Hand-over after the visit to the submersible builder

They need an electric main thruster, open propeller without a duct, for a large deep-diving submersible. The present drives leak at sea and have to be opened ashore. They want 60 a year. It is a premium product: reliability comes before price.

**Performance**
- At standstill, at least 2.1 kN of thrust continuously and 2.7 kN for short spells. It must also run astern.
- Propeller torque up to 200 Nm in those spells.
- Supply 300 V DC, 14 kW continuous. The vehicle can give 20 kW for short spells.

**Where it works**
- 3,000 m deep, IP68, sea from -2 to 30 °C, deck up to 40 °C. It stays wet for months.
- No lubricant may reach the sea in normal running.
- A rope round the blades must not break the drive.
- The crew must be able to change the propeller and its bearings on deck without opening the sealed inside.

**Room and mass**
- Length at most 1,200 mm, propeller circle at most 550 mm.
- At most 120 kg in air, ready to dive.

**Fixed by the vehicle**
- It is held by two saddle straps, each 50 mm wide, round a 230 mm cylinder. Their spacing can be set.
- Three wet-mate connectors with 5/8-18 UNF threads: two with one power contact each, one with eight signal contacts. The signals are 24 V, CAN and a stop loop that must cut the drive.
- An earth strap with an M6 lug.
- After the supply goes, the power pins must be under 60 V within 2 s.

**The maker**
A subsea equipment firm with its own lathes, mills, grinders, sheet-metal and welding shops, and assembly and test. It buys from foundries, forges, moulders, gear cutters, coaters, electronics assemblers and the usual catalogue suppliers.

# The design

**What depth, thrust and a caught rope ask for**

1. **Loads.** At 3,000 m the sea presses with 30 MPa. An ideal 500 mm propeller absorbing 10.2 kW (155 Nm at 630 rpm) gives 3.5 kN at standstill. At 0.7 of ideal I expect 2.4 kN. At 200 Nm and 710 rpm the same sum gives 3.1 kN. For side load I allow a tenth of that thrust plus the hub's weight, about 450 N in all.

2. **Fill the pod with oil at the sea's pressure.** A dry housing loses at the thinnest wall this drive needs. A 1.5 mm wall at 45 mm radius would see 30 × 45 / 1.5 = 900 MPa. With oil inside, only a small pressure difference remains. The price is that all the electronics must stand 30 MPa, so there are no electrolytic capacitors.

**Getting torque to the water without a turning seal**

3. **A magnetic coupling through a fixed can.** A shaft with a rotating seal is shorter, but the seal wears, leaks oil and has to be opened for service. It also needs a separate slipping clutch. Here twelve poles pull through a titanium can of 88 mm bore and 91 mm outside. I estimate slip at 270 Nm, above the 200 Nm needed, and I use 270 Nm as the jam load for everything behind it.
   - From magnet to magnet is 5.3 mm: sleeve, oil, can, water, liner and glue.
   - Two rows of 85 mm magnets give 170 mm of active length.

4. **A geared motor.** A direct-drive motor of the same diameter needs about 155 / 30 × 120 = 620 mm of stack. Even without the gears, that makes the unit about 1.4 m long. One planetary stage with 17, 31 and 79 teeth gives 1 + 79/17 = 5.65.
   - The bought motor's 30 Nm at 4,000 rpm becomes 169 Nm at 710 rpm. Allowing 14 Nm for losses leaves 155 Nm.
   - For 200 Nm the motor gives 214 / 5.65 = 38 Nm, against its 45 Nm peak.
   - In a jam each planet takes 270 / 5.65 / 3 / 0.01275 = 1,250 N from the sun. On 18 mm of face at module 1.5 that is about 155 MPa of root bending, easy for case-hardened 16MnCr5, whose tooth roots endure about 430 MPa, or 300 MPa in the planets, which bend both ways.
   - The carrier holds each pin at both ends. It runs in a 6010 and a 32010, set against each other by a shim.

5. **Keep thrust out of the gears.** The hub rides on the can and its spindle. Two silicon nitride 7205 bearings take thrust both ways, and a water-fed phenolic bush steadies the pod end. Their centres are 248 mm apart with the blades between them. Thrust and side load together stress the can's wall under 20 MPa.

6. **Propeller.** Four blades on one band, investment cast in phosphor bronze. Each blade carries 775 N of thrust and 286 N of drag at 175 mm radius, 110 mm out from the band. That is about 80 Nm on a root of 74 × 14 mm, or some 70 MPa. Four dogs drive the band. At 270 Nm each flank of 6 × 14 mm sees 13 MPa.

**A smooth 230 mm pod that breathes**

7. **Compensator.** About 7 litres of oil change by roughly 0.3 litre either way, from a hot run on deck to cold water at depth. A 200 mm piston with 34 mm of stroke gives 1.07 litres, filled at mid stroke. Its spring pushes with about 600 to 1,200 N over 31,400 mm², so the oil stays 0.2 to 0.4 bar above the sea and a leak goes outward. The piston rod's head is the oil gauge: flush with the cover at mid stroke.

8. **Seam between barrel and motor housing.** An outside flange would take the front strap's room. Instead, eight M6 × 200 screws inside pull a ring on the barrel's rear shoulder towards the housing. At 8 Nm each gives 6.7 kN, 53 kN together. With friction of 0.13 at 107 mm radius the seam holds about 740 Nm, against 270 Nm in a jam.

9. **Heat.** The stator is shrunk into the housing. One kilowatt of loss through some 25 mm of titanium costs about 20 K. The power module sits on an aluminium plate whose skirt lies in the honed barrel with 0.1 mm of play.

**Power and signals**

10. Leads of 10 mm² run from the power connectors to a film capacitor, and copper bars go on to the power module. Three phase leads pass to the stator through grommets. The signal lead reaches the control board by a plug on the chassis. A resolver gives the rotor's angle. No cable crosses a moving joint. A 4.7 kΩ resistor across 110 µF brings 300 V to 60 V in 0.517 × ln 5 = 0.83 s. While the propeller still turns, the motor can hold the pins above that and hurt someone, so before release a diode must be added between the positive pin and the capacitor, with a small bleed resistor on the pin's side. The diode's heat, and where braking energy then goes, have to be worked out.

**How 60 a year are made**

- Pod, neck, can, hub shells and piston: titanium grade 2, turned from bar or tube, then milled and drilled. No mould or forging die pays back on them at this volume.
- Can and spindle: welded, then ground, so that bush and bearings run true to each other.
- Outer magnets: slid into a mild steel back iron, potted under vacuum and laser-welded into a titanium jacket.
- Gears: sun and planets hobbed and case-hardened, with the shaft's seats and the planets' bores ground; ring gear broached in 42CrMo4.
- Plates in the oil: aluminium, turned or laser-cut.
- Shield in acetal, bush in phenolic laminate: turned.
- Bought: motor, resolver, bearings, magnets, power electronics, connectors, fill valve, seals, keys, pins and screws.

**Putting it together**

1. Pin the planets into the carrier with its coupling shaft, and set it in the gear case. Lay the ring gear over its dowels.
2. Build the motor shaft with its front plate, pick the shim and screw it down.
3. Slide the housing with its stator over the rotor and screw the flange.
4. Fit rear plate, resolver, pillars and the wired chassis.
5. Slide the barrel on, connect the leads through its open end, then fit the clamp ring and long screws.
6. Cage the spring between piston and cover with the rod, and fit them as one.
7. Fit the magnet cores, then neck and can. Evacuate and fill with oil.
8. Slide on the balanced hub, then collar and nut.

For service on deck, remove nut and collar and draw the hub off. Bush, wet bearings and propeller come with it, and the oil stays in. Eight screws in the rear sleeve then free the propeller.

**Check against the brief**

| Target | Verdict |
|---|---|
| 2.1 kN continuous, 2.7 kN short | To be tested; estimated 2.4 and 3.1 kN |
| Astern running | To be tested; bearings and nut take thrust both ways |
| 200 Nm at the propeller | To be tested; it takes 38 Nm of the motor's 45 Nm peak, which the motor's maker must confirm at 4,000 rpm on 300 V, and slip is estimated at 270 Nm |
| 300 V, 14 kW; 20 kW short | To be tested; estimated 14 and 19 kW |
| 3,000 m, IP68, temperatures | To be tested, electronics above all |
| Months wet | To be tested, once the bronze and the wet steel are settled (see below) |
| No lubricant to the sea | No turning seal; static and piston seals to be tested |
| Rope in the blades | To be tested; a sudden jam slips the coupling, a slow one stalls the motor at its torque limit |
| Propeller and bearings changed on deck | Met for the propeller, and for the wet bearings with a spare cap that has them pressed in; missed for the bush, which is bonded in, and its journal, which is shrunk on |
| Length 1,200 mm | Met: 1,060 mm, 1,077 mm with the oil gauge fully out |
| Circle 550 mm | Met: 500 mm |
| 120 kg | Estimated 106 kg with oil; to be weighed |
| Two 50 mm straps on 230 mm | Met: 67 and 57 mm of clear barrel |
| Connectors, M6 earth | Met: three 5/8-18 UNF ports with one, one and eight contacts, and an M6 screw |
| Stop loop | To be tested; it turns the gate buffer off |
| Under 60 V in 2 s | Met with the propeller at rest: 0.83 s; missed while it still turns, as the motor then feeds the capacitor |
| 60 a year | Suits these processes |
| Premium cost | Not costed |

**Trade-offs, of which I accept only the first**

- Each sea joint has a single O-ring. Two would trap air that loads both with the full depth.
- Grade 2 titanium and phosphor bronze are weaker than the best marine alloys. The can's 20 MPa is far below the titanium's yield of 275 MPa. The blades' 70 MPa is about half the cast bronze's 130 MPa, but fatigue in sea water and a rope pulling on one blade have to be worked out. If they rule it out, the blades need thicker roots or nickel-aluminium bronze.
- Bronze touches titanium and there is no anode. Ceramic bearings and phenolic bush part the hub from the pod, so only the hub's own titanium and steel screws work against the bronze. How much bronze that eats in months is still to be calculated, and the hub may need an anode. The wet screws, piston rod, piston spring, oil plug and fill valve are 316, which can corrode in crevices, and must become super duplex or titanium.
- The bush is bonded into the hub and its journal is shrunk on the can. Both are renewed ashore, the journal with the oil space open. The brief rules that out: before release both must become slip fits, locked against turning, that the crew can change on deck with the oil in. The fits have to be worked out, as the bush swells and each adds play, and so has the journal's metal, as stainless steel can pit and seize where the sea creeps in behind it. The model doesn't have these changes yet: it still has the bonded bush, the shrunk-on journal and the wet 316 parts, and it lacks the diode and bleed resistor that the power connectors need.

design.py (build123d, millimetres) builds the pieces and their assembly, and ends with product, the parts list, where each made piece names the folder of its shop programs. Its other words: bodies: what moves as one, the first standing still; joins: how the copies of a body hold; joints: a tree, each at 0 in the pose drawn; holds_by: the pair that keeps a setting, or hand, or load; stops: copies that meet at the end of a range; couples: gears, screws, belts and cables; springs: their two ends; cables: drawn only; order: each copy with the way it comes from, and how far; show: about six seconds of the product at work; stands: false if it is held, hung or bolted down; mounted: what a wall, door or bench holds; planet: wheels on a carrier; part_of: the larger machine; in_place: wound, tied or threaded where it sits; carries: the load of its use; yearly: how many are made in a year; spec: the ratings, loads, sizes and flows of such a product; drives: what moves each axis; tolerances: datums, sizes and fits that matter, by piece. Part 1 of 2:

FILE: design.py
"""Deep-sea main thruster: oil-filled pod with driver and motor, planetary stage, magnetic coupling, bronze propeller."""
from collections import namedtuple
from math import acos, cos, pi, radians, sin, tan

from build123d import *


# Round pieces are built about their own Z, which is the thruster's +X. A name in _x is a station from the closed end.
Bolts = namedtuple("Bolts", "size length pcd angles")
Bearing = namedtuple("Bearing", "bore outside width")
Key = namedtuple("Key", "width height length shaft_depth hub_depth")


def evenly(count, first=0):
    return [first + 360 * k / count for k in range(count)]


def polar(r, angle):
    return r * cos(radians(angle)), r * sin(radians(angle))


def spots(bolts, turn=0):
    return [polar(bolts.pcd / 2, a + turn) for a in bolts.angles]


axis_z = 250
pod_turn = 30  # the connectors point this far below level
blade_turn = -8

# Fits, on the diameter
pilot_play = 0.06
close_fit = 0.02
bearing_grip = 0.012  # k5
pod_play = 0.16  # the stator swells its housing's spigot by 0.07
shrink, rotor_grip, pin_grip = 0.09, 0.05, 0.03
glue_gap = 0.1
foil_gap = 0.3  # epoxy between the magnets and the rolled sleeves
edge = 0.5
edge_break = 0.3  # on the rims of holes and pockets that a hand or a pin meets
lead_in = 1

# Screws, all set with thread locker: pitch, clearance hole, head diameter, key, counterbore
pitch = {3: 0.5, 4: 0.7, 5: 0.8, 6: 1, 8: 1.25}
clearance = {3: 3.4, 4: 4.5, 5: 5.5, 6: 6.6, 8: 9}
head_d = {3: 5.5, 4: 7, 5: 8.5, 6: 10, 8: 13}
key_af = {3: 2.5, 4: 3, 5: 4, 6: 5, 8: 6}
counterbore = {3: 6.5, 4: 8, 5: 9, 6: 11}
low_key_af = {3: 2, 4: 2.5}  # button and countersunk heads
fine_pitch = 1.5
relief_w = 3
dowel_d, dowel_l = 6, 20

# Radial O-ring glands to ISO 3601-2; one to a joint, since air between two would load both with the full depth
cord, gland_w, gland_h = 3.5, 4.8, 2.8
piston_gland_h = 3.05  # a lighter squeeze, as this ring slides
ring_sizes = {200: 190, 160: 150, 130: 121, 120: 111}  # the O-ring for each bore: 2 to 3 % under its groove's root
mouth_l, mouth_angle = 3, 20  # lead-in of each bore that a ring enters
face_cord, face_gland_h = 1.8, 1.35

# Pod
pod_d = 230
cover_t, cover_pilot, cover_boss = 10, 6, 30
cover_bolts = Bolts(5, 25, 215, evenly(12, 15))  # still in their threads when the piston rod has caught the spring
cover_grip = 4.5
flood_d, flood_pcd, flood_count = 8, 70, 8  # the sea reaches the piston through these
flood_holes = [polar(flood_pcd / 2, a) for a in evenly(flood_count)]
barrel_x, barrel_l = cover_t, 330
barrel_bore, barrel_waist = 200, 191
rear_bore_l, front_bore_l = 99, 108
flat_z, flat_l, flat_w, flat_r = 170, 205, 96, 105
port_step = 45
port_zs = [flat_z + k * port_step for k in (-1, 0, 1)]
port_d, port_pitch = 15.875, 1.411  # 5/8-18 UNF
oil_zs, oil_d, oil_pitch = [125, 200], 9.728, 0.907  # G1/8 ports on the far side, for the fill valve and the drain plug
oil_seat_d, oil_seat_r = 20, 111
valve_af, valve_hex_l, valve_thread, valve_pitch, valve_l, valve_cap_z = 17, 10, 16, 2, 26, 12
bond_screw, bond_washer_t, bond_z, bond_seat_r = Bolts(6, 10, 0, [0]), 1.6, 162, 114  # for the vehicle's 10 mm2 earth strap, on the far side
pod_dowels = Bolts(dowel_d, dowel_l, 215, [90, 270])
clocking_d = 6.3  # the barrel's holes for them: the spigot centres, the clamped faces carry the torque, and the dowels only clock

# Compensator: a litre of stroke keeps the oil 0.2 to 0.4 bar above the sea
piston_l, piston_crown, piston_play, piston_bore = 47, 6, 0.6, 184
piston_cup, piston_nose_d, piston_nose_l = 130, 140, 21
piston_stroke = 34
piston_x = cover_t + cover_pilot + piston_stroke / 2
guide_w, guide_t, guide_root, guide_groove_w = 6.3, 1.5, barrel_bore - 3.1, 6.5
guide_zs = [4, piston_l - 4 - guide_groove_w]
spring_d, spring_wire, spring_coils, spring_free = 128, 10, 3, 130
spring_x = cover_t + cover_pilot
spring_l = piston_x + piston_l + piston_nose_l - piston_crown - spring_x
# The piston rod cages the spring and draws the piston; its head shows the oil level, and is flush with the cover at mid stroke
rod_d, rod_l, rod_head_d, rod_head_l, rod_thread, rod_thread_l = 10, 70, 16, 7, 8, 13
rod_x = rod_head_l + rod_l
rod_boss_d, rod_tap_l = 24, 15
rod_hole_d, rod_recess_d, rod_recess_l = rod_d + 0.5, rod_head_d + 4, rod_head_l + piston_stroke / 2 + 1

# Main joint: eight long screws, set to 8 Nm, draw the barrel's rear shoulder straight to the motor housing
clamp_t, clamp_bore, clamp_grip = 12, piston_nose_d + 2, 5.5
clamp_x = barrel_x + rear_bore_l - clamp_t
clamp_bolts = Bolts(6, 200, 182, evenly(8, 22.5))

# Motor housing, from its seam with the barrel
housing_x, housing_l = barrel_x + barrel_l, 200
housing_spigot, housing_land, cone_l = 55, 23, 53
waist_d, flange_d, housing_flange_t = 175, 198, 18
housing_gland = -14
housing_waist, housing_bore, housing_bore_l = 150, 160, 104
main_bolts = Bolts(6, 40, 186, [a + b for a in evenly(4) for b in (-15, 15)])
clamp_span = housing_x - housing_spigot - (clamp_x + clamp_t - clamp_grip)

# Motor
stator_d, stator_bore, stack_l, end_turn, slots = 170, 102, 120, 22, 12
stator_x = 289
rotor_d, rotor_bore = 100, 40
tail_bearing, front_bearing = Bearing(25, 52, 15), Bearing(30, 62, 16)
rear_plate_x, rear_plate_d, rear_web, rear_pilot = 240, 198, 24, 3.5
rear_plate_l = housing_x - housing_spigot - rear_plate_x
rear_bolts, rear_grip = Bolts(5, 50, 185, evenly(8)), 39
lead_hole_d, lead_pcd, thermistor_angle, phase_angles = 12, 124, 120, [150, 180, 210]
lead_holes = [polar(lead_pcd / 2, a) for a in (thermistor_angle, *phase_angles)]
oil_way_d, motor_oil_ways = 8, [polar(lead_pcd / 2, a) for a in range(-120, 91, 30)]
wave_bore, wave_d, wave_strip, waves, wave_free, wave_h = 42, 51, 0.8, 3, 2.4, 1.3  # it presses with 200 N, against the rotor's weight of 80 N, and is a stop 0.5 further on
tail_bearing_x = rear_plate_x + rear_web - tail_bearing.width
resolver_d, resolver_bore, resolver_l, resolver_pilot, resolver_flange_d, resolver_flange_t = 52, 17, 16, 44, 72, 3
resolver_gap_d = 35.5
resolver_bolts = Bolts(4, 10, 62, evenly(3))
resolver_x = rear_plate_x - resolver_l
motor_shaft_x = resolver_x + 0.5
rotor_key = Key(12, 8, 63, 5, 3.3)
rotor_collar_d, rotor_collar_l = 48, 6
end_screw = Bolts(6, 16, 0, [0])
end_washer_d, end_washer_t = 24, 3

# Planetary stage, 5.65 to 1; the sun is cut on the motor shaft
module, sun_teeth, planet_teeth, ring_teeth, backlash = 1.5, 17, 31, 79, 0.1
ratio = 1 + ring_teeth / sun_teeth
gear_x = 504
sun_w, planet_w, ring_w = 20, 18, 22
sun_x, sun_d = gear_x - sun_w / 2, module * (sun_teeth + 2)
sun_neck_d, sun_neck_l = 21.5, 16  # the hob runs out here
planet_pins = Bolts(14, 40, module * (sun_teeth + planet_teeth), evenly(3))
needle_d, needle_play, cage_l = 2, 0.03, 17  # 0.01 to 0.05 of play is left on an m6 pin
planet_bore = planet_pins.size + 2 * needle_d + needle_play
thrust_washer_d, thrust_washer_t = 26, 1
ring_d, ring_play, ring_pilot, gear_room = 150, 0.04, 3, 112
ring_x = gear_x - ring_w / 2
ring_bolts, ring_grip = Bolts(6, 70, 138, evenly(6)), 36
ring_dowels = Bolts(dowel_d, dowel_l, ring_bolts.pcd, [90, 270])
ring_slot_w, ring_slot_l, ring_slot_depth = dowel_d + 0.05, 8, dowel_l / 2 + 1  # radial: the pilot centres the ring, and the dowels take its torque on the flanks
gear_oil_ways = [polar(48, a) for a in evenly(6, 30)]
front_plate_x = 441
front_plate_l = ring_x + ring_pilot - front_plate_x
input_bearing, output_bearing = Bearing(50, 80, 16), Bearing(50, 80, 20)
shim_bore, shim_t = 63, 1  # picked at assembly, to set the carrier's two bearings against each other with 0.03 of preload
carrier_x, carrier_l, carrier_d, carrier_shoulder = 466, 139, 100, 55
carrier_room, carrier_room_l, carrier_bore = 41, 73, 32
cheeks_z = gear_x - planet_pins.length / 2 - carrier_x
window_w, window_h, window_r, window_floor = 58, planet_w + 2 * thrust_washer_t + 0.4, 6.5, 10
output_bearing_x = 527

# Gear case and neck
case_x, case_l, case_flange_t = housing_x + housing_l, 56, 25
case_spigot = case_x - (ring_x + ring_w - ring_pilot)
case_gland = -12
case_web_z, case_bore, bearing_lip = 14, 130, 70
neck_x, neck_l = case_x + case_l, 139
neck_flange_d, neck_flange_t, neck_root_d, flare_l = 176, 19, 148, 60
neck_spigot, neck_bore, neck_web, neck_throat = 14, 116, 12, 90
neck_bolts, neck_grip = Bolts(5, 20, 163, evenly(12, 15)), 12
hub_d = 130

# Magnetic coupling
poles, magnet_x, magnet_l = 12, 771, 85
magnet_end = magnet_x + 2 * magnet_l
inner_pole_angle, outer_pole_angle = 29.6, 27
core_af, core_bore, core_collar = 71, 35, 3
core_x, core_l = magnet_x + magnet_l, magnet_l + core_collar
inner_rotor_d, foil_t = 86, 0.5
liner_d, iron_bore, iron_d = 95, 104, 112
rib_w, rib_h = 2.4, 1.2
coupling_x, coupling_d = carrier_x + carrier_l, 45
coupling_tail = carrier_l - carrier_room_l - 0.5
coupling_key = Key(10, 8, 56, 5, 3.3)
coupling_screw = Bolts(8, 20, 0, [0])
coupling_washer_d, coupling_washer_t = 38, 4
lock_thread, lock_nut_d, lock_nut_l = 30, 45, 7
tip_bearing_x, tip_room = 952, 2.5  # the tip bearing floats: room for the weld's shrinkage, the warm shaft and the sum of the lengths
can_x, can_l, can_d, can_bore = neck_x + neck_l, 214, 91, 88
can_flange_d, can_flange_t = 120, 20
journal_d, journal_bore, journal_l, journal_cone_l = 95, 91.6, 26, 3
can_bolts = Bolts(5, 20, 103, evenly(8))
spindle_x, spindle_pilot, spindle_skirt, spindle_cup_l = can_x + can_l, 3, 84, 26
wet_bearing = Bearing(25, 52, 15)
wet_bearing_x, spindle_shoulder = 984, 31
spindle_thread, spindle_l, spindle_thread_l, spindle_cone_l = 16, 104, 18, 12

# Hub
hub_x, blade_x, cap_x = 738, 854, 975
band_l, dog_w, dog_l, dog_play = 68, 20, 14, 0.1
dog_angles = evenly(4, 45)
rear_sleeve_l = blade_x - band_l / 2 + dog_l - hub_x
front_sleeve_x = blade_x + band_l / 2 - dog_l
front_sleeve_l = cap_x - front_sleeve_x
tube_x, tube_d, tube_play, tube_mouth = 762, 118, 0.1, 113
tube_flange_d, tube_flange_t = 125, 12
potting_l, resin_l = 18, 2
liner_l = magnet_end + potting_l - tube_x
sleeve_flange_t, sleeve_flange_bore, sleeve_gap = 5, 99, 1  # the gap lets the screws clamp the propeller
sleeve_bolts, sleeve_grip = Bolts(4, 12, 110, evenly(8)), 2.6
bush_x, bush_recess = hub_x + sleeve_flange_t + sleeve_gap, 98
slide_d, slide_l, slide_play = 102, 14, 0.3  # swell, cold and depth take up to 0.1 of the play
water_groove_d, water_groove_h, water_grooves = 5, 1.5, 6
cap_l, cap_land, cap_angle, cap_round = 43, 1.5, 20, 6
cap_spigot, cap_room, cap_lip = 10, 100, 44
cap_bolts, cap_grip = Bolts(3, 16, 119, evenly(12)), 9  # shallow pockets for button heads, so that no fin is left on the cone
flush_d, flush_z, flush_angles = 2.5, 7.5, evenly(12, 15)
retainer_d, retainer_t, retainer_nip = 88, 6, 0.4  # the bearings stand proud of their seat, so that the retainer clamps them
retainer_bolts, puller_tap_l = Bolts(3, 12, 76, evenly(6, 45)), 9  # their holes run through, and are tapped outside too for the hub's puller
collar_x, collar_nose, collar_l, collar_d, collar_bevel = wet_bearing_x + 2 * wet_bearing.width, 7, 23, 56, 5
shield_d, shield_t = 57, 2.6
shield_seat, shield_groove_w = spindle_shoulder - 0.6, shield_t + 0.1  # it snaps in behind the collar's nose
nut_x, nut_l, nut_af, nut_d, nut_base, nut_tip_d, nut_cone = collar_x + collar_l, 23, 24, 27.5, 4, 14, 6
nut_tap_l, nut_drill_l = 18.3, 20.6
set_screw_d, set_screw_l, set_screw_z, set_screw_angle = 4, 4, 8, 60

# Blade sections: distance from the axis, leading edge (y, z), trailing edge (y, z), thickness. Pitch about 440.
propeller_d, blade_angles, blade_nose, root_fillet = 500, evenly(4), 0.8, 6.5
blade_rows = [
    (50, (-21, -26), (20.5, 28.5), 15),
    (80, (-30.5, -25), (31.5, 26.5), 12.5),
    (110, (-40, -24.5), (42.5, 25), 10.5),
    (140, (-48, -23.5), (50, 23.5), 8.5),
    (170, (-55.5, -22.5), (56, 22), 6.5),
    (200, (-61, -21), (61, 21), 5),
    (230, (-65, -19.5), (65, 19), 3.8),
    (260, (-67.5, -18), (67.5, 16.5), 3),
]

# Driver, about the chassis plate, with +X toward the connectors
pillars, pillar_d, pillar_l, pillar_af, pillar_flat = Bolts(6, 20, 160, evenly(4, 45)), 12, 60, 10, 12
chassis_screw_l, pillar_tap_l = 20, 14
chassis_d, chassis_t = barrel_waist - 0.1, 10
skirt_bore, skirt_l = 172, 50
chassis_x = rear_plate_x - pillar_l - chassis_t
notches, notch_r = [(60, 32), (-72, 56)], 9  # floor and width: connectors and DC leads; oil ports and phase leads
gate_lead_hole, gate_lead_d = (-12, 74), 18
probe_at, earth_at = (22, 76), (72, 33)
panel_at, panel_thread, panel_pitch, panel_thread_l, plug_top = (64, -30), 10, 0.75, 8, 36
terminal_h, ear_t = 30, 7
module_at, module_size, module_body_l = -22, (55, 120), 96
module_feet = [(module_at + x, y) for x in (-20, 20) for y in (-54, 54)]
module_dc = [(-3, y) for y in (14, -14)]
module_phases = [(-41, y) for y in (22, 0, -22)]
module_socket = (-16, 40)
capacitor_at, capacitor_size = 29, (42, 80)
capacitor_feet = [(capacitor_at, y) for y in (-47, 47)]
capacitor_dc = [(20, y) for _, y in module_dc]
busbar_w, busbar_t, busbar_span = 14, 2, capacitor_dc[0][0] - module_dc[0][0]
lug_l, lug_t, lug_d = 22, 1.5, 8
small_lug_l, small_lug_t, small_lug_d = 16, 1, 4
bleed_at, bleed_size, bleed_pin_x, bleed_pin_y = (27, -68), (21, 16, 5), -15.5, 5.5  # TO-247, about its screw hole
board_size, board_t, standoff_l = (80, 120), 1.6, 10
board_holes, board_hole_d = [(x, y) for x in (-35, 35) for y in (-55, 55)], 3.2
socket_step, socket_h = 2.5, 10
# Board sockets: middle, turn, ways
sockets = {"Supply": ((33, 0), 90, 6), "Gate": ((0, 52), 0, 13), "Resolver": ((0, -52), 0, 6), "Thermistor": ((-33, 36), 90, 4), "Probe": ((33, 38), 90, 2)}

# Wet-mate bulkhead connectors, from the flat outward
shell_af, shell_h, shell_thread_l, shell_bore = 24, 7, 13, 11
power_body_l, power_pin_l, power_pin_d = 63, 75, 7
signal_body_l, signal_pin_l, signal_pin_d, signal_pin_pcd = 36, 44, 1.8, 11
body_d, sleeve_d, sleeve_l, sleeve_bore, sleeve_ribs = 19, 31, 31, 25, 10
power_sleeve_z, signal_sleeve_z = 25, 14


def tap_depth(bolts, grip):
    """Full thread to two pitches past the screw's tip."""
    return bolts.length - grip + 2 * pitch[bolts.size]


def face_up(z):
    return Plane.XY.offset(z)


def face_down(z):
    return Plane((0, 0, z), x_dir=(1, 0, 0), z_dir=(0, 0, -1))


def half_section(*corners):
    """Corners are (diameter, z). A third number chamfers that corner; a negative one rounds it."""
    with BuildSketch(Plane.XZ) as section:
        Polygon(*[(c[0] / 2, c[1]) for c in corners], align=None)
        for d, z, size in (c for c in corners if len(c) == 3):
            corner = section.vertices().sort_by_distance((d / 2, z, 0))[0]
            chamfer(corner, size) if size > 0 else fillet(corner, -size)
    return section.sketch


def groove(d, depth, start, width):
    return [(d, start), (d - 2 * depth, start), (d - 2 * depth, start + width), (d, start + width)]


def gland_root(bore, height=gland_h):
    return round(bore - 2 * height, 1)


def gland(bore, play, middle, height=gland_h):
    """The O-ring groove in a spigot that enters that bore."""
    return groove(bore - play, height - play / 2, middle - gland_w / 2, gland_w)


def mouth(bore, z, way):
    """The lead-in of a bore that runs that way from the face at z."""
    return [(round(bore + 2 * mouth_l * tan(radians(mouth_angle)), 1), z), (bore, z + way * mouth_l)]


def hole_cutter(d, depth, point=False):
    """A hole down from the origin, flat or ending in the drill's point."""
    with BuildPart(mode=Mode.PRIVATE) as cutter:
        revolve(half_section((0, 0), (d, 0), (d, -depth), (0, -depth - point * d / 2 * tan(radians(31)))), Axis.Z)
    return cutter.part


def holes(face, places, d, depth, point=False):
    cutter = hole_cutter(d, depth, point)
    with Locations(*[face.shift_origin((x, y, face.origin.Z)) for x, y in places]):
        add(cutter, mode=Mode.SUBTRACT)


def radial_holes(outside, z, angles, d):
    with Locations(*[Plane((*polar(outside / 2, a), z), z_dir=(*polar(1, a), 0)) for a in angles]):
        Hole(d / 2, outside / 2)


def tapped_holes(face, places, size, depth):
    holes(face, places, size, depth)
    holes(face, places, size - pitch[size], depth + 3 * pitch[size], point=True)


def bolt_holes(face, bolts, thickness, grip=None):
    """Clearance holes, counterbored down to the grip."""
    holes(face, spots(bolts), clearance[bolts.size], thickness)
    if grip:
        holes(face, spots(bolts), counterbore[bolts.size], thickness - grip)


def broken_rims(face, places, d):
    with BuildPart(mode=Mode.PRIVATE) as cutter:
        revolve(half_section((0, 0), (d + 2 * edge_break, 0), (0, -d / 2 - edge_break)), Axis.Z)
    with Locations(*[face.shift_origin((x, y, face.origin.Z)) for x, y in places]):
        add(cutter.part, mode=Mode.SUBTRACT)


def dowel_holes(face, places):
    holes(face, places, dowel_d - close_fit, dowel_l / 2 + 0.5)
    holes(face, places, dowel_d - 0.2, dowel_l / 2 + 2, point=True)


def keyseat(key, shaft_d, z, angle=0):
    """DIN 6885 seat in a shaft, at that angle from +X."""
    with BuildSketch(Plane.YZ.rotated((0, 0, angle)).offset(shaft_d / 2 - key.shaft_depth)) as seat:
        with Locations((0, z)):
            SlotOverall(key.length, key.width, rotation=90)
    extrude(seat.sketch, key.height, mode=Mode.SUBTRACT)


def keyway(key, bore, start, length, angle=0):
    """DIN 6885 keyway in a bore, at that angle from +X."""
    with Locations(Rot(0, 0, angle) * Pos(0, -key.width / 2, start)):
        Box(bore / 2 + key.hub_depth, key.width, length, align=Align.MIN, mode=Mode.SUBTRACT)


def flanks(teeth, inner_r, outer_r, thinner):
    """Points on the rising and the falling involute flank of each tooth."""
    pitch_r = module * teeth / 2
    base_r = pitch_r * cos(radians(20))
    involute = lambda r: tan(a := acos(min(base_r / r, 1))) - a
    half = lambda r: (pi / 2 * module - thinner) / (2 * pitch_r) + involute(pitch_r) - involute(r)
    radii = [inner_r + (outer_r - inner_r) * k / 5 for k in range(6)]
    side = lambda a, way: [polar(r, a + way * half(r) * 180 / pi) for r in radii]
    return [(side(a, -1), side(a, 1)[::-1]) for a in evenly(teeth)]


def toothed(teeth):
    with BuildSketch() as wheel:
        with BuildLine():
            for (rising, falling), (following, _) in zip(teeth, teeth[1:] + teeth[:1]):
                Spline(*rising)
                Line(rising[-1], falling[0])
                Spline(*falling)
                Line(falling[-1], following[0])
        make_face()
    return wheel.sketch


def spur_teeth(teeth):
    return flanks(teeth, module * (teeth / 2 - 1.25), module * (teeth / 2 + 1), backlash)


def ring_gaps():
    """The ring's tips are shortened, to clear the planets' roots."""
    return flanks(ring_teeth, module * (ring_teeth / 2 - 0.8), module * (ring_teeth / 2 + 1.25), -backlash)


def plain_ring(bore, outside, length, broken=None):
    corner = (broken,) if broken else ()
    with BuildPart() as ring:
        revolve(half_section((bore, 0, *corner), (outside, 0, *corner), (outside, length, *corner), (bore, length, *corner)), Axis.Z)
    return ring.part


def thick_washer(bore, outside, thickness):
    with BuildPart() as washer:
        revolve(half_section((bore, 0), (outside, 0, edge), (outside, thickness, edge), (bore, thickness)), Axis.Z)
    return washer.part



def make_end_cover():
    pilot, seat = barrel_bore - pilot_play, spring_d - 2 * spring_wire - 1
    top = cover_t + cover_pilot
    with BuildPart() as cover:
        revolve(half_section((rod_recess_d, 0, edge), (pod_d, 0, 2), (pod_d, cover_t, edge), (pilot, cover_t), (pilot, top, lead_in), (seat, top), (seat, cover_boss, lead_in),
                             (rod_hole_d, cover_boss), (rod_hole_d, rod_recess_l), (rod_recess_d, rod_recess_l)), Axis.Z)
        bolt_holes(face_down(0), cover_bolts, cover_t, cover_grip)
        holes(face_down(0), flood_holes, flood_d, cover_boss)
        broken_rims(face_down(0), spots(cover_bolts), counterbore[cover_bolts.size])
        broken_rims(face_down(0), flood_holes, flood_d)
    return cover.part


def make_pod_barrel():
    """The rims of the flat and of the three seats are broken on the mill."""
    step = barrel_l - front_bore_l
    with BuildPart() as barrel:
        revolve(half_section(*mouth(barrel_bore, 0, 1)[::-1], (pod_d, 0, edge), (pod_d, barrel_l, edge), *mouth(barrel_bore, barrel_l, -1), (barrel_bore, step),
                             (barrel_waist, step, 2), (barrel_waist, rear_bore_l, edge), (barrel_bore, rear_bore_l)), Axis.Z)
        with BuildSketch(Plane.YZ.offset(flat_r)):
            with Locations((0, flat_z)):
                SlotOverall(flat_l, flat_w, rotation=90)
        extrude(amount=pod_d / 2 - flat_r, mode=Mode.SUBTRACT)
        with Locations(*[Plane((flat_r, 0, z), z_dir=(1, 0, 0)) for z in port_zs]):
            Hole(port_d / 2, 20)
        with Locations(*[Plane((-oil_seat_r, 0, z), z_dir=(-1, 0, 0)) for z in oil_zs]):
            Hole(oil_d / 2, 20)
            Cylinder(oil_seat_d / 2, 10, align=(Align.CENTER, Align.CENTER, Align.MIN), mode=Mode.SUBTRACT)
        bond_depth = tap_depth(bond_screw, bond_washer_t)
        with Locations(Plane((-bond_seat_r, 0, bond_z), z_dir=(-1, 0, 0))):
            Cylinder(oil_seat_d / 2, 10, align=(Align.CENTER, Align.CENTER, Align.MIN), mode=Mode.SUBTRACT)
            add(hole_cutter(bond_screw.size, bond_depth), mode=Mode.SUBTRACT)
            add(hole_cutter(bond_screw.size - pitch[bond_screw.size], bond_depth + 3 * pitch[bond_screw.size], point=True), mode=Mode.SUBTRACT)
        tapped_holes(face_down(0), spots(cover_bolts), cover_bolts.size, tap_depth(cover_bolts, cover_grip))
        holes(face_up(barrel_l), spots(pod_dowels), clocking_d, dowel_l / 2 + 2, point=True)
    return barrel.part


def piston_blank():
    """The piston before the ring that its spring sits in is milled."""
    d, web, top, boss = barrel_bore - piston_play, piston_l - piston_crown, piston_l + piston_nose_l, rod_x - piston_x
    rear, front = (groove(d, (d - guide_root) / 2, z, guide_groove_w) for z in guide_zs)
    with BuildPart() as piston:
        revolve(half_section((piston_bore, 0, edge), (d, 0, lead_in), *rear, *gland(barrel_bore, piston_play, piston_l / 2, piston_gland_h), *front, (d, piston_l, lead_in),
                             (piston_nose_d, piston_l), (piston_nose_d, top, lead_in), (0, top), (0, boss), (piston_cup, boss),
                             (piston_cup, web, lead_in), (piston_bore, web)), Axis.Z)
    return piston.part


def make_piston():
    """Of the barrel's metal, so that its play holds warm, cold and at depth; it rides on two PTFE strips."""
    boss, floor = rod_x - piston_x, piston_l + piston_nose_l - piston_crown
    with BuildPart() as piston:
        add(piston_blank())
        revolve(half_section((rod_boss_d, boss), (piston_cup, boss), (piston_cup, floor), (rod_boss_d, floor)), Axis.Z, mode=Mode.SUBTRACT)
        tapped_holes(face_down(boss), [(0, 0)], rod_thread, rod_tap_l)
    return piston.part


def make_piston_spring():
    """It lies in the sea: spring-temper stainless wire under an epoxy coat, which also parts it from its titanium seats. Its ends are closed and ground."""
    return plain_ring(spring_d - 2 * spring_wire, spring_d, spring_l)


def make_clamp_ring():
    """Bears on the barrel's rear shoulder, and is the piston's inner stop."""
    with BuildPart() as ring:
        with BuildSketch():
            Circle(barrel_bore / 2 - 0.6)
            Circle(clamp_bore / 2, mode=Mode.SUBTRACT)
        extrude(amount=clamp_t)
        bolt_holes(face_down(0), clamp_bolts, clamp_t, clamp_grip)
    return ring.part


def make_motor_housing():
    spigot, flange = barrel_bore - pod_play, housing_l - housing_flange_t
    seat, stop, step = stator_d - shrink, stator_x + stack_l - housing_x, housing_l - housing_bore_l
    with BuildPart() as housing:
        revolve(half_section((seat, -housing_spigot, lead_in), (spigot, -housing_spigot, lead_in), *gland(barrel_bore, pod_play, housing_gland), (spigot, 0),
                             (pod_d, 0, edge), (pod_d, housing_land), (waist_d, housing_land + cone_l), (waist_d, flange, -2), (flange_d, flange, lead_in),
                             (flange_d, housing_l, lead_in), *mouth(housing_bore, housing_l, -1), (housing_bore, step), (housing_waist, step, edge),
                             (housing_waist, stop, edge), (seat, stop)), Axis.Z)
        tapped_holes(face_down(-housing_spigot), spots(rear_bolts, pod_turn), rear_bolts.size, tap_depth(rear_bolts, rear_grip))
        tapped_holes(face_down(-housing_spigot), spots(clamp_bolts, pod_turn), clamp_bolts.size, tap_depth(clamp_bolts, clamp_span))
        dowel_holes(face_down(0), spots(pod_dowels, pod_turn))
        holes(face_up(housing_l), spots(main_bolts), main_bolts.size, housing_flange_t + 0.5)
    return housing.part


# ---- Motor

def make_rear_plate():
    pilot, top = stator_d - shrink - pilot_play, rear_plate_l + rear_pilot
    floor = rear_web - tail_bearing.width - wave_h
    with BuildPart() as plate:
        revolve(half_section((resolver_pilot, 0, edge), (rear_plate_d, 0, edge), (rear_plate_d, rear_plate_l, edge), (pilot, rear_plate_l), (pilot, top, edge),
                             (housing_waist, top, edge), (housing_waist, rear_web), (tail_bearing.outside, rear_web, lead_in),
                             (tail_bearing.outside, floor), (resolver_pilot, floor)), Axis.Z)
        bolt_holes(face_down(0), rear_bolts, rear_plate_l, rear_grip)
        bolt_holes(face_down(0), clamp_bolts, rear_plate_l)
        holes(face_down(0), lead_holes, lead_hole_d, rear_web)
        holes(face_down(0), motor_oil_ways, oil_way_d, rear_web)
        tapped_holes(face_down(0), spots(pillars), pillars.size, tap_depth(pillars, 0))
        tapped_holes(face_down(0), spots(resolver_bolts), resolver_bolts.size, tap_depth(resolver_bolts, resolver_flange_t))
    return plate.part


def motor_shaft_body():
    """The shaft as far as the sun."""
    at = lambda x: x - motor_shaft_x
    tail, front, rotor = tail_bearing.bore + bearing_grip, front_bearing.bore + bearing_grip, rotor_bore + rotor_grip
    collar, sun, feeler, seat_end = at(stator_x + stack_l), at(sun_x), resolver_bore - close_fit, at(front_plate_x) + front_bearing.width
    with BuildPart() as shaft:
        revolve(half_section((0, 0), (feeler, 0, edge), (feeler, at(rear_plate_x)), (tail, at(rear_plate_x), lead_in), (tail, at(rear_plate_x + rear_web)),
                             (32, at(rear_plate_x + rear_web), edge), (32, at(stator_x)), (rotor, at(stator_x), lead_in), (rotor, collar),
                             (rotor_collar_d, collar, edge), (rotor_collar_d, collar + rotor_collar_l, edge), (38, collar + rotor_collar_l, -1.5),
                             (38, at(front_plate_x), edge), (front, at(front_plate_x)), (front, seat_end), (sun_d, seat_end + 2),
                             (sun_d, sun - sun_neck_l), (sun_neck_d, sun - sun_neck_l), (sun_neck_d, sun), (0, sun)), Axis.Z)
    return shaft.part


def make_motor_shaft():
    with BuildPart() as shaft:
        add(motor_shaft_body())
        extrude(toothed(spur_teeth(sun_teeth)).moved(Pos(Z=sun_x - motor_shaft_x)), sun_w)
        keyseat(rotor_key, rotor_bore, stator_x + stack_l / 2 - motor_shaft_x)
        tapped_holes(face_down(0), [(0, 0)], end_screw.size, tap_depth(end_screw, end_washer_t))
    return shaft.part


def make_end_washer():
    return thick_washer(clearance[end_screw.size], end_washer_d, end_washer_t)


def make_front_plate():
    d, seat = housing_bore - pilot_play, carrier_x - front_plate_x
    room, floor = seat + input_bearing.width, front_plate_l - ring_pilot
    with BuildPart() as plate:
        revolve(half_section((front_bearing.outside, 0, lead_in), (d, 0, lead_in), (d, front_plate_l, edge), (ring_d, front_plate_l, edge), (ring_d, floor),
                             (gear_room, floor, edge), (gear_room, room), (input_bearing.outside, room, lead_in), (input_bearing.outside, seat - shim_t),
                             (54, seat - shim_t), (54, front_bearing.width), (front_bearing.outside, front_bearing.width)), Axis.Z)
        bolt_holes(face_down(0), ring_bolts, floor, ring_grip)
        holes(face_down(0), gear_oil_ways, oil_way_d, room)
    return plate.part


# ---- Planetary stage

def make_planet():
    with BuildPart() as planet:
        extrude(toothed(spur_teeth(planet_teeth)), planet_w)
        revolve(half_section((0, 0), (planet_bore + 0.6, 0), (planet_bore, 0.3), (planet_bore, planet_w - 0.3), (planet_bore + 0.6, planet_w), (0, planet_w)),
                Axis.Z, mode=Mode.SUBTRACT)
    return planet.part


def make_ring_gear():
    """Its ground rim lines the front plate up with the gear case, and so the carrier's two bearings."""
    d = ring_d - ring_play
    with BuildPart() as ring:
        revolve(half_section((0, 0), (d, 0, edge), (d, ring_w, edge), (0, ring_w)), Axis.Z)
        extrude(toothed(ring_gaps()), ring_w, mode=Mode.SUBTRACT)
        bolt_holes(face_down(0), ring_bolts, ring_w)
        with BuildSketch(face_up(ring_w)):
            with PolarLocations(ring_dowels.pcd / 2, len(ring_dowels.angles), ring_dowels.angles[0]):
                SlotOverall(ring_slot_l, ring_slot_w)
        extrude(amount=-ring_slot_depth, mode=Mode.SUBTRACT)
        chamfer(ring.edges(Select.LAST).group_by(Axis.Z)[-1], edge_break)
    return ring.part


def carrier_blank():
    seat, front, out = input_bearing.bore + close_fit, cheeks_z + planet_pins.length, output_bearing_x - carrier_x
    nose = output_bearing.bore - 1
    with BuildPart() as carrier:
        revolve(half_section((carrier_room, 0, edge), (seat, 0, lead_in), (seat, input_bearing.width), (carrier_shoulder, input_bearing.width), (carrier_shoulder, cheeks_z),
                             (carrier_d, cheeks_z, edge), (carrier_d, front, edge), (carrier_shoulder, front), (carrier_shoulder, out), (seat, out),
                             (seat, out + output_bearing.width), (nose, out + output_bearing.width + 2), (nose, carrier_l, edge), (carrier_bore, carrier_l, lead_in),
                             (carrier_bore, carrier_room_l), (carrier_room, carrier_room_l)), Axis.Z)
    return carrier.part


def make_carrier():
    with BuildPart() as carrier:
        add(carrier_blank())
        with BuildSketch(*[Plane.YZ.rotated((0, 0, a)).offset(window_floor) for a in planet_pins.angles]):
            with Locations((0, gear_x - carrier_x)):
                RectangleRounded(window_w, window_h, window_r)
        extrude(amount=carrier_d / 2, mode=Mode.SUBTRACT)
        holes(face_down(cheeks_z), spots(planet_pins), planet_pins.size - pin_grip, planet_pins.length)
        keyway(coupling_key, carrier_bore, carrier_room_l, carrier_l - carrier_room_l)
    return carrier.part


def make_gear_case():
    spigot, floor, seat = housing_bore - pilot_play, ring_pilot - case_spigot, output_bearing_x - case_x
    with BuildPart() as case:
        revolve(half_section((ring_d, -case_spigot, edge), (spigot, -case_spigot, lead_in), *gland(housing_bore, pilot_play, case_gland), (spigot, 0),
                             (flange_d, 0, lead_in), (flange_d, case_flange_t, lead_in), (waist_d, case_flange_t), (waist_d, case_l, lead_in),
                             *mouth(case_bore, case_l, -1), (case_bore, case_web_z), (bearing_lip, case_web_z), (bearing_lip, seat + output_bearing.width),
                             (output_bearing.outside, seat + output_bearing.width), (output_bearing.outside, seat, lead_in), (gear_room, seat),
                             (gear_room, floor, edge), (ring_d, floor)), Axis.Z)
        bolt_holes(face_down(0), main_bolts, case_flange_t)
        tapped_holes(face_down(floor), spots(ring_bolts), ring_bolts.size, tap_depth(ring_bolts, ring_grip + ring_w))
        dowel_holes(face_down(floor), spots(ring_dowels))
        holes(face_down(seat), gear_oil_ways, oil_way_d, case_web_z - seat)
        tapped_holes(face_up(case_l), spots(neck_bolts), neck_bolts.size, tap_depth(neck_bolts, neck_grip))
    return case.part


def make_neck():
    spigot, recess = case_bore - pilot_play, neck_l - can_flange_t
    root, rise = neck_flange_t + 2, (neck_root_d - hub_d) / 2
    with BuildPart() as neck:
        revolve(half_section((neck_bore, -neck_spigot, edge), (spigot, -neck_spigot, lead_in), *gland(case_bore, pilot_play, -neck_spigot / 2), (spigot, 0),
                             (neck_flange_d, 0, lead_in), (neck_flange_d, neck_flange_t, edge), (neck_root_d, neck_flange_t), (neck_root_d, root),
                             (hub_d, root + flare_l / 2, -0.8 * flare_l ** 2 / (2 * rise)), (hub_d, neck_l, 1.5), *mouth(can_flange_d, neck_l, -1), (can_flange_d, recess),
                             (neck_throat, recess, edge), (neck_throat, recess - neck_web, edge), (neck_bore, recess - neck_web)), Axis.Z)
        bolt_holes(face_up(neck_flange_t), neck_bolts, neck_flange_t, neck_grip)
        broken_rims(face_up(neck_flange_t), spots(neck_bolts), counterbore[neck_bolts.size])
        bolt_holes(face_up(recess), can_bolts, neck_web)
    return neck.part


# ---- Magnetic coupling

def make_coupling_shaft():
    at = lambda x: x - coupling_x
    tail, seat, tip = carrier_bore - close_fit, core_bore - close_fit, tail_bearing.bore + bearing_grip
    start, end, shoulder = at(core_x - core_l), at(core_x + core_l) - 4, at(tip_bearing_x)
    with BuildPart() as shaft:
        revolve(half_section((0, -coupling_tail), (tail, -coupling_tail, lead_in), (tail, 0), (coupling_d, 0, edge), (coupling_d, start, edge), (seat, start),
                             (seat, end, lead_in), *groove(lock_thread, 1.2, end, relief_w)[1:], (lock_thread, shoulder, lead_in), (tip, shoulder),
                             (tip, shoulder + tail_bearing.width, lead_in), (0, shoulder + tail_bearing.width)), Axis.Z)
        keyseat(coupling_key, carrier_bore, -coupling_tail / 2)
        for way in (-1, 1):
            keyseat(coupling_key, core_bore, at(core_x + way * core_l / 2))
        tapped_holes(face_down(-coupling_tail), [(0, 0)], coupling_screw.size, tap_depth(coupling_screw, coupling_washer_t))
    return shaft.part


def make_coupling_washer():
    return thick_washer(clearance[coupling_screw.size], coupling_washer_d, coupling_washer_t)


def make_magnet_core():
    """A flat for each magnet, one of them square to the keyway, so that the two rows stand in line."""
    collar, corners = inner_rotor_d - 2 * foil_t - foil_gap, core_af / cos(pi / poles)
    with BuildPart() as core:
        revolve(half_section((core_bore, 0, lead_in), (collar, 0), (collar, core_l, edge), (core_bore, core_l, lead_in)), Axis.Z)
        with BuildSketch():
            Circle(collar)
            RegularPolygon(corners / 2, poles, rotation=180 / poles, mode=Mode.SUBTRACT)
        extrude(amount=magnet_l, mode=Mode.SUBTRACT)
        keyway(coupling_key, core_bore, 0, core_l)
    return core.part


def make_magnet_sleeve():
    return plain_ring(inner_rotor_d - 2 * foil_t, inner_rotor_d, 2 * core_l)


def make_can():
    flange, seat = can_flange_d - pilot_play, journal_bore + shrink
    with BuildPart() as can:
        revolve(half_section((can_bore, -can_flange_t, edge), (flange, -can_flange_t, lead_in), *gland(can_flange_d, pilot_play, -can_flange_t / 2), (flange, 0, edge),
                             (seat, 0), (seat, journal_l), (can_d, journal_l + 2), (can_d, can_l), (can_bore, can_l)), Axis.Z)
        tapped_holes(face_down(-can_flange_t), spots(can_bolts), can_bolts.size, tap_depth(can_bolts, neck_web))
    return can.part


def make_journal_sleeve():
    """The hard face that the slide ring runs on; its cone gathers the ring as the hub goes on."""
    with BuildPart() as sleeve:
        revolve(half_section((journal_bore, 0, edge), (journal_d, 0), (journal_d, journal_l - journal_cone_l), (journal_bore + 1, journal_l), (journal_bore, journal_l)), Axis.Z)
    return sleeve.part


def make_spindle():
    """Its cone lifts the hub's bearings onto their seat."""
    at = lambda x: x - spindle_x
    pilot, seat, floor = can_bore - pilot_play, wet_bearing.bore - close_fit, at(tip_bearing_x) + tail_bearing.width + tip_room
    seat_end = at(collar_x) - 0.5
    with BuildPart() as spindle:
        revolve(half_section((spindle_skirt, -spindle_pilot), (pilot, -spindle_pilot, edge), (pilot, 0), (can_d, 0), (can_d, spindle_cup_l, 2), (spindle_shoulder, spindle_cup_l, -2),
                             (spindle_shoulder, at(wet_bearing_x)), (seat, at(wet_bearing_x)), (seat, seat_end), (spindle_thread, seat_end + spindle_cone_l),
                             *groove(spindle_thread, 1.2, spindle_l - spindle_thread_l - relief_w, relief_w), (spindle_thread, spindle_l, lead_in), (0, spindle_l),
                             (0, floor), (tail_bearing.outside, floor), (tail_bearing.outside, at(tip_bearing_x), lead_in), (spindle_skirt, at(tip_bearing_x))), Axis.Z)
    return spindle.part


def make_rotor_tube():
    """With potting ring, liner and bush ring it makes a welded titanium jacket round the outer magnets and their iron."""
    at = lambda x: x - tube_x
    length, seat_start = at(cap_x), at(blade_x + band_l / 2)
    slip, seat, flange = tube_d - tube_play, tube_d + shrink, tube_flange_d - 0.2
    with BuildPart() as tube:
        revolve(half_section((iron_d, 0, edge), (slip, 0, 0.3), (slip, seat_start - lead_in), (seat, seat_start), (seat, length - tube_flange_t), (flange, length - tube_flange_t, edge),
                             (flange, length, 0.3), (tube_mouth, length, 0.3), (tube_mouth, at(magnet_end)), (iron_d, at(magnet_end))), Axis.Z)
        holes(face_up(length), spots(cap_bolts), cap_bolts.size, tube_flange_t)
    return tube.part


def make_back_iron():
    """The outer magnets slide in between its ribs, both rows in the same grooves."""
    length = magnet_end - magnet_x
    with BuildPart() as iron:
        revolve(half_section((iron_bore - 2 * rib_h, 0, edge), (iron_d + shrink, 0, edge), (iron_d + shrink, length, lead_in), (iron_bore - 2 * rib_h, length, edge)), Axis.Z)
        with BuildSketch():
            Circle(iron_bore / 2)
            with PolarLocations(iron_bore / 2, poles, 180 / poles):
                Rectangle(4 * rib_h, rib_w, mode=Mode.SUBTRACT)
        extrude(amount=length, mode=Mode.SUBTRACT)
    return iron.part


def make_potting_ring():
    return plain_ring(liner_d + glue_gap, tube_mouth - pilot_play, potting_l, 0.3)


def make_bush_ring():
    """Closes the jacket at the pod's end, holds the slide ring and takes the rear sleeve's screws."""
    seam, top = tube_x - bush_x, magnet_x - resin_l - bush_x
    slip, spigot, bore = tube_d - tube_play, iron_d - pilot_play, liner_d + glue_gap
    with BuildPart() as ring:
        revolve(half_section((slide_d, 0, edge), (slip, 0, lead_in), (slip, seam, 0.3), (spigot, seam), (spigot, top, edge), (bore, top, lead_in), (bore, seam),
                             (bush_recess, seam), (bush_recess, slide_l), (slide_d, slide_l)), Axis.Z)
        tapped_holes(face_down(0), spots(sleeve_bolts), sleeve_bolts.size, tap_depth(sleeve_bolts, sleeve_grip + sleeve_gap))
    return ring.part


def make_liner():
    return plain_ring(liner_d - 2 * foil_t, liner_d, liner_l)


# ---- Hub and propeller

def between_dogs(z):
    """The end of a sleeve, less its four dogs."""
    with BuildSketch(face_up(z)) as gaps:
        Circle(hub_d / 2 + 1)
        for angle in dog_angles[:2]:
            Rectangle(2 * hub_d, dog_w - dog_play, rotation=angle, mode=Mode.SUBTRACT)
    return gaps.sketch


def make_rear_sleeve():
    """Its screws clamp the propeller against the front sleeve."""
    with BuildPart() as sleeve:
        revolve(half_section((sleeve_flange_bore, 0, edge), (hub_d, 0, lead_in), (hub_d, rear_sleeve_l - dog_play), (tube_d, rear_sleeve_l - dog_play, edge),
                             (tube_d, sleeve_flange_t), (sleeve_flange_bore, sleeve_flange_t, edge)), Axis.Z)
        extrude(between_dogs(rear_sleeve_l - dog_l), dog_l, mode=Mode.SUBTRACT)
        bolt_holes(face_down(0), sleeve_bolts, sleeve_flange_t, sleeve_grip)
    return sleeve.part


def make_front_sleeve():
    """Shrunk on the rotor tube; its dogs drive the propeller."""
    floor = front_sleeve_l - tube_flange_t
    with BuildPart() as sleeve:
        revolve(half_section((tube_d, dog_play, edge), (hub_d, dog_play), (hub_d, front_sleeve_l), (tube_flange_d, front_sleeve_l, edge), (tube_flange_d, floor), (tube_d, floor, lead_in)), Axis.Z)
        extrude(between_dogs(0), dog_l, mode=Mode.SUBTRACT)
    return sleeve.part


def blade_section(x, lead, trail, thickness):
    """An aerofoil with round edges, thickest ahead of the middle."""
    lead, trail = Vector(x, *lead), Vector(x, *trail)
    along = (trail - lead).normalized()
    across = Vector(0, -along.Z, along.Y)
    start, run = lead + along * blade_nose, trail - lead - along * 2 * blade_nose
    height = lambda f: blade_nose + (thickness / 2 - blade_nose) * 4 * f * (1 - f) * (1.2 - 0.4 * f)
    back, face = (Edge.make_spline([start + run * (k / 10) + across * side * height(k / 10) for k in range(11)]) for side in (1, -1))
    steps = [0, 1.5 * blade_nose, 3 * blade_nose]
    return Face(Wire([back, Edge.make_spline([back @ 1, trail, face @ 1], [back % 1, -(face % 1)], parameters=steps),
                      face, Edge.make_spline([face @ 0, lead, back @ 0], [-(face % 0), back % 0], parameters=steps)]))


def blades_on_band(length):
    """The propeller before its bore and slots."""
    with BuildPart() as blade:
        loft([blade_section(*row) for row in blade_rows])
        Cylinder(propeller_d / 2, 2 * band_l, mode=Mode.INTERSECT)
    with BuildPart() as body:
        Cylinder(hub_d / 2, length, rotation=(0, 0, dog_angles[0]))
        with PolarLocations(0, len(blade_angles)):
            add(blade.part)
        on_band = lambda e: abs(Vector(e.center().X, e.center().Y).length - hub_d / 2) < 0.1
        fillet(body.edges().filter_by(GeomType.BSPLINE).filter_by(on_band), root_fillet)
    return body.part


def make_propeller():
    with BuildPart() as propeller:
        add(blades_on_band(band_l))
        end = band_l / 2
        revolve(half_section((0, -end), (tube_d + 2, -end), (tube_d, 1 - end), (tube_d, end - 1), (tube_d + 2, end), (0, end)), Axis.Z, mode=Mode.SUBTRACT)
        with BuildSketch(face_up(end - dog_l), face_down(dog_l - end)):
            with PolarLocations(tube_d / 2, len(dog_angles), dog_angles[0]):
                Rectangle(2 * (hub_d - tube_d), dog_w)
        extrude(amount=dog_l, mode=Mode.SUBTRACT)
    return propeller.part


def make_slide_ring():
    """A water-lubricated bush; silt leaves by its grooves."""
    bore, outside = journal_d + slide_play, slide_d - pilot_play
    with BuildPart() as ring:
        revolve(half_section((bore, 0, lead_in), (outside, 0), (outside, slide_l, edge), (bore, slide_l, edge)), Axis.Z)
        with PolarLocations(bore / 2 + water_groove_h - water_groove_d / 2, water_grooves):
            Hole(water_groove_d / 2)
    return ring.part


def cap_radius(z):
    return hub_d / 2 - (z - cap_land) * tan(radians(cap_angle))


def flush_holes():
    """Mouth and outward direction of each hole that flings water out of the hub, square to the cone."""
    return [((*polar(cap_radius(flush_z), a), flush_z), (*polar(cos(radians(cap_angle)), a), sin(radians(cap_angle)))) for a in flush_angles]


def make_cap():
    """Tumbled, which breaks the rims of the pockets and holes on its cone."""
    spigot, seat, start, stop = tube_mouth - pilot_play, wet_bearing.outside - close_fit, wet_bearing_x + retainer_nip - cap_x, collar_x - cap_x
    with BuildPart() as cap:
        revolve(half_section((cap_room, -cap_spigot), (spigot, -cap_spigot, edge), (spigot, 0), (hub_d, 0), (hub_d, cap_land), (2 * cap_radius(cap_l), cap_l, -cap_round),
                             (cap_lip, cap_l, edge), (cap_lip, stop), (seat, stop), (seat, start, edge), (cap_room, start)), Axis.Z)
        bolt_holes(face_up(cap_l), cap_bolts, cap_l, cap_grip)
        holes(face_down(start), spots(retainer_bolts), retainer_bolts.size, tap_depth(retainer_bolts, retainer_t))
        holes(face_up(cap_l), spots(retainer_bolts), retainer_bolts.size, puller_tap_l)
        holes(face_down(start), spots(retainer_bolts), retainer_bolts.size - pitch[retainer_bolts.size], cap_l - start)
        with Locations(*[Plane(opening, z_dir=out) for opening, out in flush_holes()]):
            Hole(flush_d / 2, 16)
    return cap.part


def make_retainer():
    with BuildPart() as retainer:
        with BuildSketch():
            Circle(retainer_d / 2)
            Circle(cap_lip / 2, mode=Mode.SUBTRACT)
        extrude(amount=retainer_t)
        with Locations(*[face_down(0).shift_origin((x, y, 0)) for x, y in spots(retainer_bolts)]):
            CounterSinkHole(clearance[retainer_bolts.size] / 2, 1.14 * retainer_bolts.size, counter_sink_angle=90)
    return retainer.part


def make_shield():
    with BuildPart() as shield:
        revolve(half_section((shield_seat, 0), (shield_d, 0), (shield_d, shield_t, 0.3), (shield_seat, shield_t, edge)), Axis.Z)
    return shield.part


def make_collar():
    bore = spindle_thread + 0.25
    with BuildPart() as collar:
        revolve(half_section((bore, spindle_cone_l), (wet_bearing.bore + 0.5, 0), (spindle_shoulder, 0, edge),
                             *groove(spindle_shoulder, (spindle_shoulder - shield_seat) / 2, collar_nose - shield_groove_w, shield_groove_w)[:3],
                             (collar_d, collar_nose, edge), (collar_d, collar_l, collar_bevel), (bore, collar_l, edge)), Axis.Z)
    return collar.part


def make_cap_nut():
    with BuildPart() as nut:
        revolve(half_section((0, 0), (nut_d, 0, edge), (nut_d, nut_l - nut_cone), (nut_tip_d, nut_l), (0, nut_l)), Axis.Z)
        with BuildSketch(face_up(nut_base)):
            Circle(nut_d)
            RegularPolygon(nut_af / 2, 6, major_radius=False, rotation=30, mode=Mode.SUBTRACT)
        extrude(amount=nut_l, mode=Mode.SUBTRACT)
        holes(face_down(0), [(0, 0)], spindle_thread, nut_tap_l)
        holes(face_down(0), [(0, 0)], spindle_thread - fine_pitch, nut_drill_l)
        radial_holes(nut_af, set_screw_z, [set_screw_angle], set_screw_d)
    return nut.part


# ---- Driver

def make_pillar():
    with BuildPart() as pillar:
        revolve(half_section((0, 0), (pillar_d, 0, edge), (pillar_d, pillar_l, edge), *groove(pillars.size, 0.75, pillar_l, 2)[1:],
                             (pillars.size, pillar_l + pillars.length, 0.7), (0, pillar_l + pillars.length)), Axis.Z)
        tapped_holes(face_down(0), [(0, 0)], pillars.size, pillar_tap_l)
        with Locations((0, 0, pillar_l / 2)), PolarLocations(pillar_af / 2, 2):
            Box(pillar_d, pillar_d, pillar_flat, align=(Align.MIN, Align.CENTER, Align.CENTER), mode=Mode.SUBTRACT)
    return pillar.part

def make_chassis_plate():
    """Its skirt slides into the honed barrel and grows against it when warm: the power module's heat goes this way to the sea."""
    with BuildPart() as plate:
        revolve(half_section((0, 0), (skirt_bore, 0), (skirt_bore, -skirt_l, 0.3), (chassis_d, -skirt_l, 0.3), (chassis_d, chassis_t, 0.3), (0, chassis_t)), Axis.Z)
        with BuildSketch(face_up(-skirt_l)):
            for floor, width in notches:
                with Locations((floor * (1 + chassis_d / 4 / abs(floor)), 0)):
                    RectangleRounded(chassis_d / 2, width, notch_r)
        extrude(amount=skirt_l + chassis_t, mode=Mode.SUBTRACT)
        bolt_holes(face_up(chassis_t), clamp_bolts, skirt_l + chassis_t)
        bolt_holes(face_down(0), pillars, chassis_t)
        holes(face_down(0), [gate_lead_hole], gate_lead_d, chassis_t)
        holes(face_down(0), module_feet + capacitor_feet, 4, chassis_t)
        holes(face_down(0), [*board_holes, bleed_at], 3, chassis_t)
        holes(face_down(0), [probe_at, earth_at], 5, chassis_t)
        holes(face_down(0), [panel_at], panel_thread, chassis_t)
    return plate.part


def make_busbar():
    with BuildPart() as bar:
        with BuildSketch():
            SlotCenterToCenter(busbar_span, busbar_w)
            with GridLocations(busbar_span, 0, 2, 1):
                Circle(clearance[5] / 2, mode=Mode.SUBTRACT)
        extrude(amount=busbar_t)
    return bar.part


def make_control_board():
    with BuildPart() as board:
        with BuildSketch():
            Rectangle(*board_size)
            with Locations(*board_holes):
                Circle(board_hole_d / 2, mode=Mode.SUBTRACT)
        extrude(amount=board_t)
    return board.part


# ---- Bought parts

def hex_socket(z, af, depth):
    with BuildSketch(face_up(z)) as socket:
        RegularPolygon(af / 2, 6, major_radius=False)
    extrude(socket.sketch, -depth, mode=Mode.SUBTRACT)


def cap_screw(size, length):
    with BuildPart() as screw:
        revolve(half_section((0, -length), (size, -length, 0.12 * size), (size, 0), (head_d[size], 0), (head_d[size], size, 0.1 * size), (0, size)), Axis.Z)
        hex_socket(size, key_af[size], 0.55 * size)
    return screw.part


def countersunk_screw(size, length):
    head = 2.24 * size
    with BuildPart() as screw:
        revolve(half_section((0, -length), (size, -length, 0.12 * size), (size, (size - head) / 2), (head, 0), (0, 0)), Axis.Z)
        hex_socket(0, low_key_af[size], 0.4 * size)
    return screw.part


def button_screw(size, length):
    head = [(1.9 * size, 0), (1.9 * size, size / 12), (1.73 * size, 0.22 * size), (0.8 * size, 0.55 * size), (0, 0.55 * size)]
    with BuildPart() as screw:
        revolve(half_section((0, -length), (size, -length, 0.12 * size), (size, 0), *head), Axis.Z)
        hex_socket(0.55 * size, low_key_af[size], 0.36 * size)
    return screw.part


def make_piston_rod():
    """Shoulder screw to ISO 7379, from its shoulder."""
    top = rod_l + rod_head_l
    with BuildPart() as rod:
        revolve(half_section((0, -rod_thread_l), (rod_thread, -rod_thread_l, lead_in), (rod_thread, 0), (rod_d, 0), (rod_d, rod_l), (rod_head_d, rod_l), (rod_head_d, top, edge), (0, top)), Axis.Z)
        hex_socket(top, 5, 4)
    return rod.part


def set_screw(length):
    with BuildPart() as screw:
        revolve(half_section((0, -length), (set_screw_d, -length, 0.48), (set_screw_d, 0), (0, 0)), Axis.Z)
        hex_socket(0, 2, 1.6)
    return screw.part


def dowel_pin(d, length):
    with BuildPart() as pin:
        revolve(half_section((0, 0), (d, 0, 0.1 * d), (d, length, 0.1 * d), (0, length)), Axis.Z)
    return pin.part


def parallel_key(key):
    with BuildPart() as part:
        with BuildSketch(Plane.YZ):
            SlotOverall(key.length, key.width, rotation=90)
        extrude(amount=key.height)
    return part.part


def o_ring(bore, thickness=cord):
    with BuildPart() as ring:
        Torus((bore + thickness) / 2, thickness / 2)
    return ring.part


def bearing_rings(bearing, taper=0):
    """Inner ring, and outer ring with the rolling elements: balls run in a track, rollers on a cone"""
    bore, outside, width = bearing
    split, track = bore + 0.32 * (outside - bore), 0 if taper else 1.6

    def race(d):
        middle = [(d, 0.3 * width), (d - track, 0.4 * width), (d - track, 0.6 * width), (d, 0.7 * width)] if track else []
        return [(d + taper, 0), *middle, (d - taper, width)]

    with BuildPart() as inner:
        revolve(half_section((bore, 0, 0.4), *race(split), (bore, width, 0.4)), Axis.Z)
    with BuildPart() as outer:
        revolve(half_section((outside, 0, 0.4), *race(split + 0.06), (outside, width, 0.4)), Axis.Z)
    return inner.part, outer.part


def make_inner_magnet():
    """Flat below and arched above, about +X."""
    with BuildPart() as magnet:
        Cylinder((inner_rotor_d - foil_gap) / 2 - foil_t, magnet_l, inner_pole_angle, rotation=(0, 0, -inner_pole_angle / 2), align=None)
        split(bisect_by=Plane.YZ.offset((core_af + glue_gap) / 2))
    return magnet.part


def make_outer_magnet():
    bore, outside = liner_d + foil_gap, iron_bore - glue_gap
    with BuildPart() as magnet:
        revolve(half_section((bore, 0, 0.4), (outside, 0, 0.4), (outside, magnet_l, 0.4), (bore, magnet_l, 0.4)), Axis.Z, outer_pole_angle)
    return magnet.part


def make_resin():
    """Poured under vacuum, so that the liner is backed everywhere; the films round the magnets are left out"""
    gap, length = 360 / poles - outer_pole_angle, magnet_end - magnet_x
    with BuildPart() as strip:
        revolve(half_section((liner_d, 0), (iron_bore - 2 * rib_h, 0), (iron_bore - 2 * rib_h, length), (liner_d, length)), Axis.Z, gap)
    with BuildPart() as resin:
        revolve(half_section((liner_d, -resin_l), (iron_d, -resin_l), (iron_d, 0), (liner_d, 0)), Axis.Z)
        with PolarLocations(0, poles, outer_pole_angle / 2):
            add(strip.part)
    return resin.part


def make_stator():
    with BuildPart() as stator:
        add(plain_ring(stator_bore, stator_d, stack_l, edge))
        with BuildSketch(*[Plane.YZ.rotated((0, 0, a)).offset(stator_bore / 2 + 2) for a in evenly(slots)]):
            with Locations((0, stack_l / 2)):
                RectangleRounded(24, stack_l + 2 * end_turn, 8)
        extrude(amount=19)
        with PolarLocations(stator_bore / 2, slots, 180 / slots):
            Box(8, 3, 3 * stack_l, mode=Mode.SUBTRACT)
    return stator.part


def make_motor_rotor():
    with BuildPart() as rotor:
        add(plain_ring(rotor_bore, rotor_d, stack_l, lead_in))
        keyway(rotor_key, rotor_bore, 0, stack_l)
    return rotor.part


def make_wave_spring():
    rise = wave_h + 0.3 - wave_strip
    rims = [Edge.make_spline([(*polar(d / 2, a), rise / 2 * (1 + cos(radians(waves * a)))) for a in evenly(12 * waves)], periodic=True) for d in (wave_bore, wave_d)]
    with BuildPart() as spring:
        add(Solid.extrude(Face.make_surface_from_curves(*rims), (0, 0, wave_strip)))
    return spring.part


def make_guide_strip():
    with BuildPart() as strip:
        revolve(half_section((guide_root, 0), (guide_root + 2 * guide_t, 0), (guide_root + 2 * guide_t, guide_w), (guide_root, guide_w)), Axis.Z, 357)
    return strip.part


def make_grommet():
    d, bore = lead_hole_d + 0.2, lead_hole_d / 2
    with BuildPart() as grommet:
        revolve(half_section((bore, -2), (d + 3, -2, edge), (d + 3, 0), (d, 0), (d, rear_web + 1, edge), (bore, rear_web + 1)), Axis.Z)
    return grommet.part


def make_resolver_stator():
    bore, pilot, flange = resolver_gap_d + 0.5, resolver_pilot - pilot_play, resolver_l - resolver_flange_t
    with BuildPart() as stator:
        revolve(half_section((bore, 0), (resolver_d, 0, edge), (resolver_d, flange), (resolver_flange_d, flange), (resolver_flange_d, resolver_l),
                             (pilot, resolver_l), (pilot, resolver_l + 2, edge), (bore, resolver_l + 2)), Axis.Z)
        bolt_holes(face_down(flange), resolver_bolts, resolver_flange_t)
    return stator.part


def make_lock_nut():
    with BuildPart() as nut:
        add(plain_ring(lock_thread, lock_nut_d, lock_nut_l, edge))
        with PolarLocations(lock_nut_d / 2, 4):
            Box(4, 5, 3 * lock_nut_l, mode=Mode.SUBTRACT)
    return nut.part


def terminal_posts(places):
    with Locations(*places):
        Cylinder(6, terminal_h, align=(Align.CENTER, Align.CENTER, Align.MAX))
    holes(face_down(-terminal_h), places, 5, 12)


def make_power_module():
    hanging = (Align.CENTER, Align.CENTER, Align.MAX)
    with BuildPart() as unit:
        with Locations((module_at, 0)):
            Box(*module_size, ear_t, align=hanging)
            Box(module_size[0], module_body_l, terminal_h - 6, align=hanging)
        with Locations(module_socket):
            Box(35, 6, terminal_h, align=hanging)
        terminal_posts(module_dc + module_phases)
        holes(face_up(0), module_feet, clearance[4], ear_t)
    return unit.part


def make_capacitor():
    with BuildPart() as unit:
        with BuildSketch(Plane.XY.shift_origin((capacitor_at, 0, 0))):
            RectangleRounded(*capacitor_size, 4)
        extrude(amount=6 - terminal_h)
        with BuildSketch(Plane.XY.shift_origin((capacitor_at, 0, 0))):
            SlotCenterToCenter(2 * capacitor_feet[1][1], 12, rotation=90)
        extrude(amount=-ear_t)
        terminal_posts(capacitor_dc)
        holes(face_up(0), capacitor_feet, clearance[4], ear_t)
    return unit.part


def make_bleed_resistor():
    with BuildPart() as resistor:
        with Locations((bleed_pin_x, 0)):
            Box(*bleed_size, align=(Align.MIN, Align.CENTER, Align.MAX))
        holes(face_up(0), [(0, 0)], clearance[3], bleed_size[2])
    return resistor.part


def cable_lug(length, thickness, d):
    with BuildPart() as lug:
        with BuildSketch():
            SlotCenterPoint((5, 0), (0, 0), 11)
            Circle(5.3 / 2, mode=Mode.SUBTRACT)
        extrude(amount=thickness)
        with BuildSketch(Plane.YZ.offset(length)):
            with Locations((0, d / 2 + 0.2)):
                Circle(d / 2)
        extrude(amount=10 - length)
    return lug.part
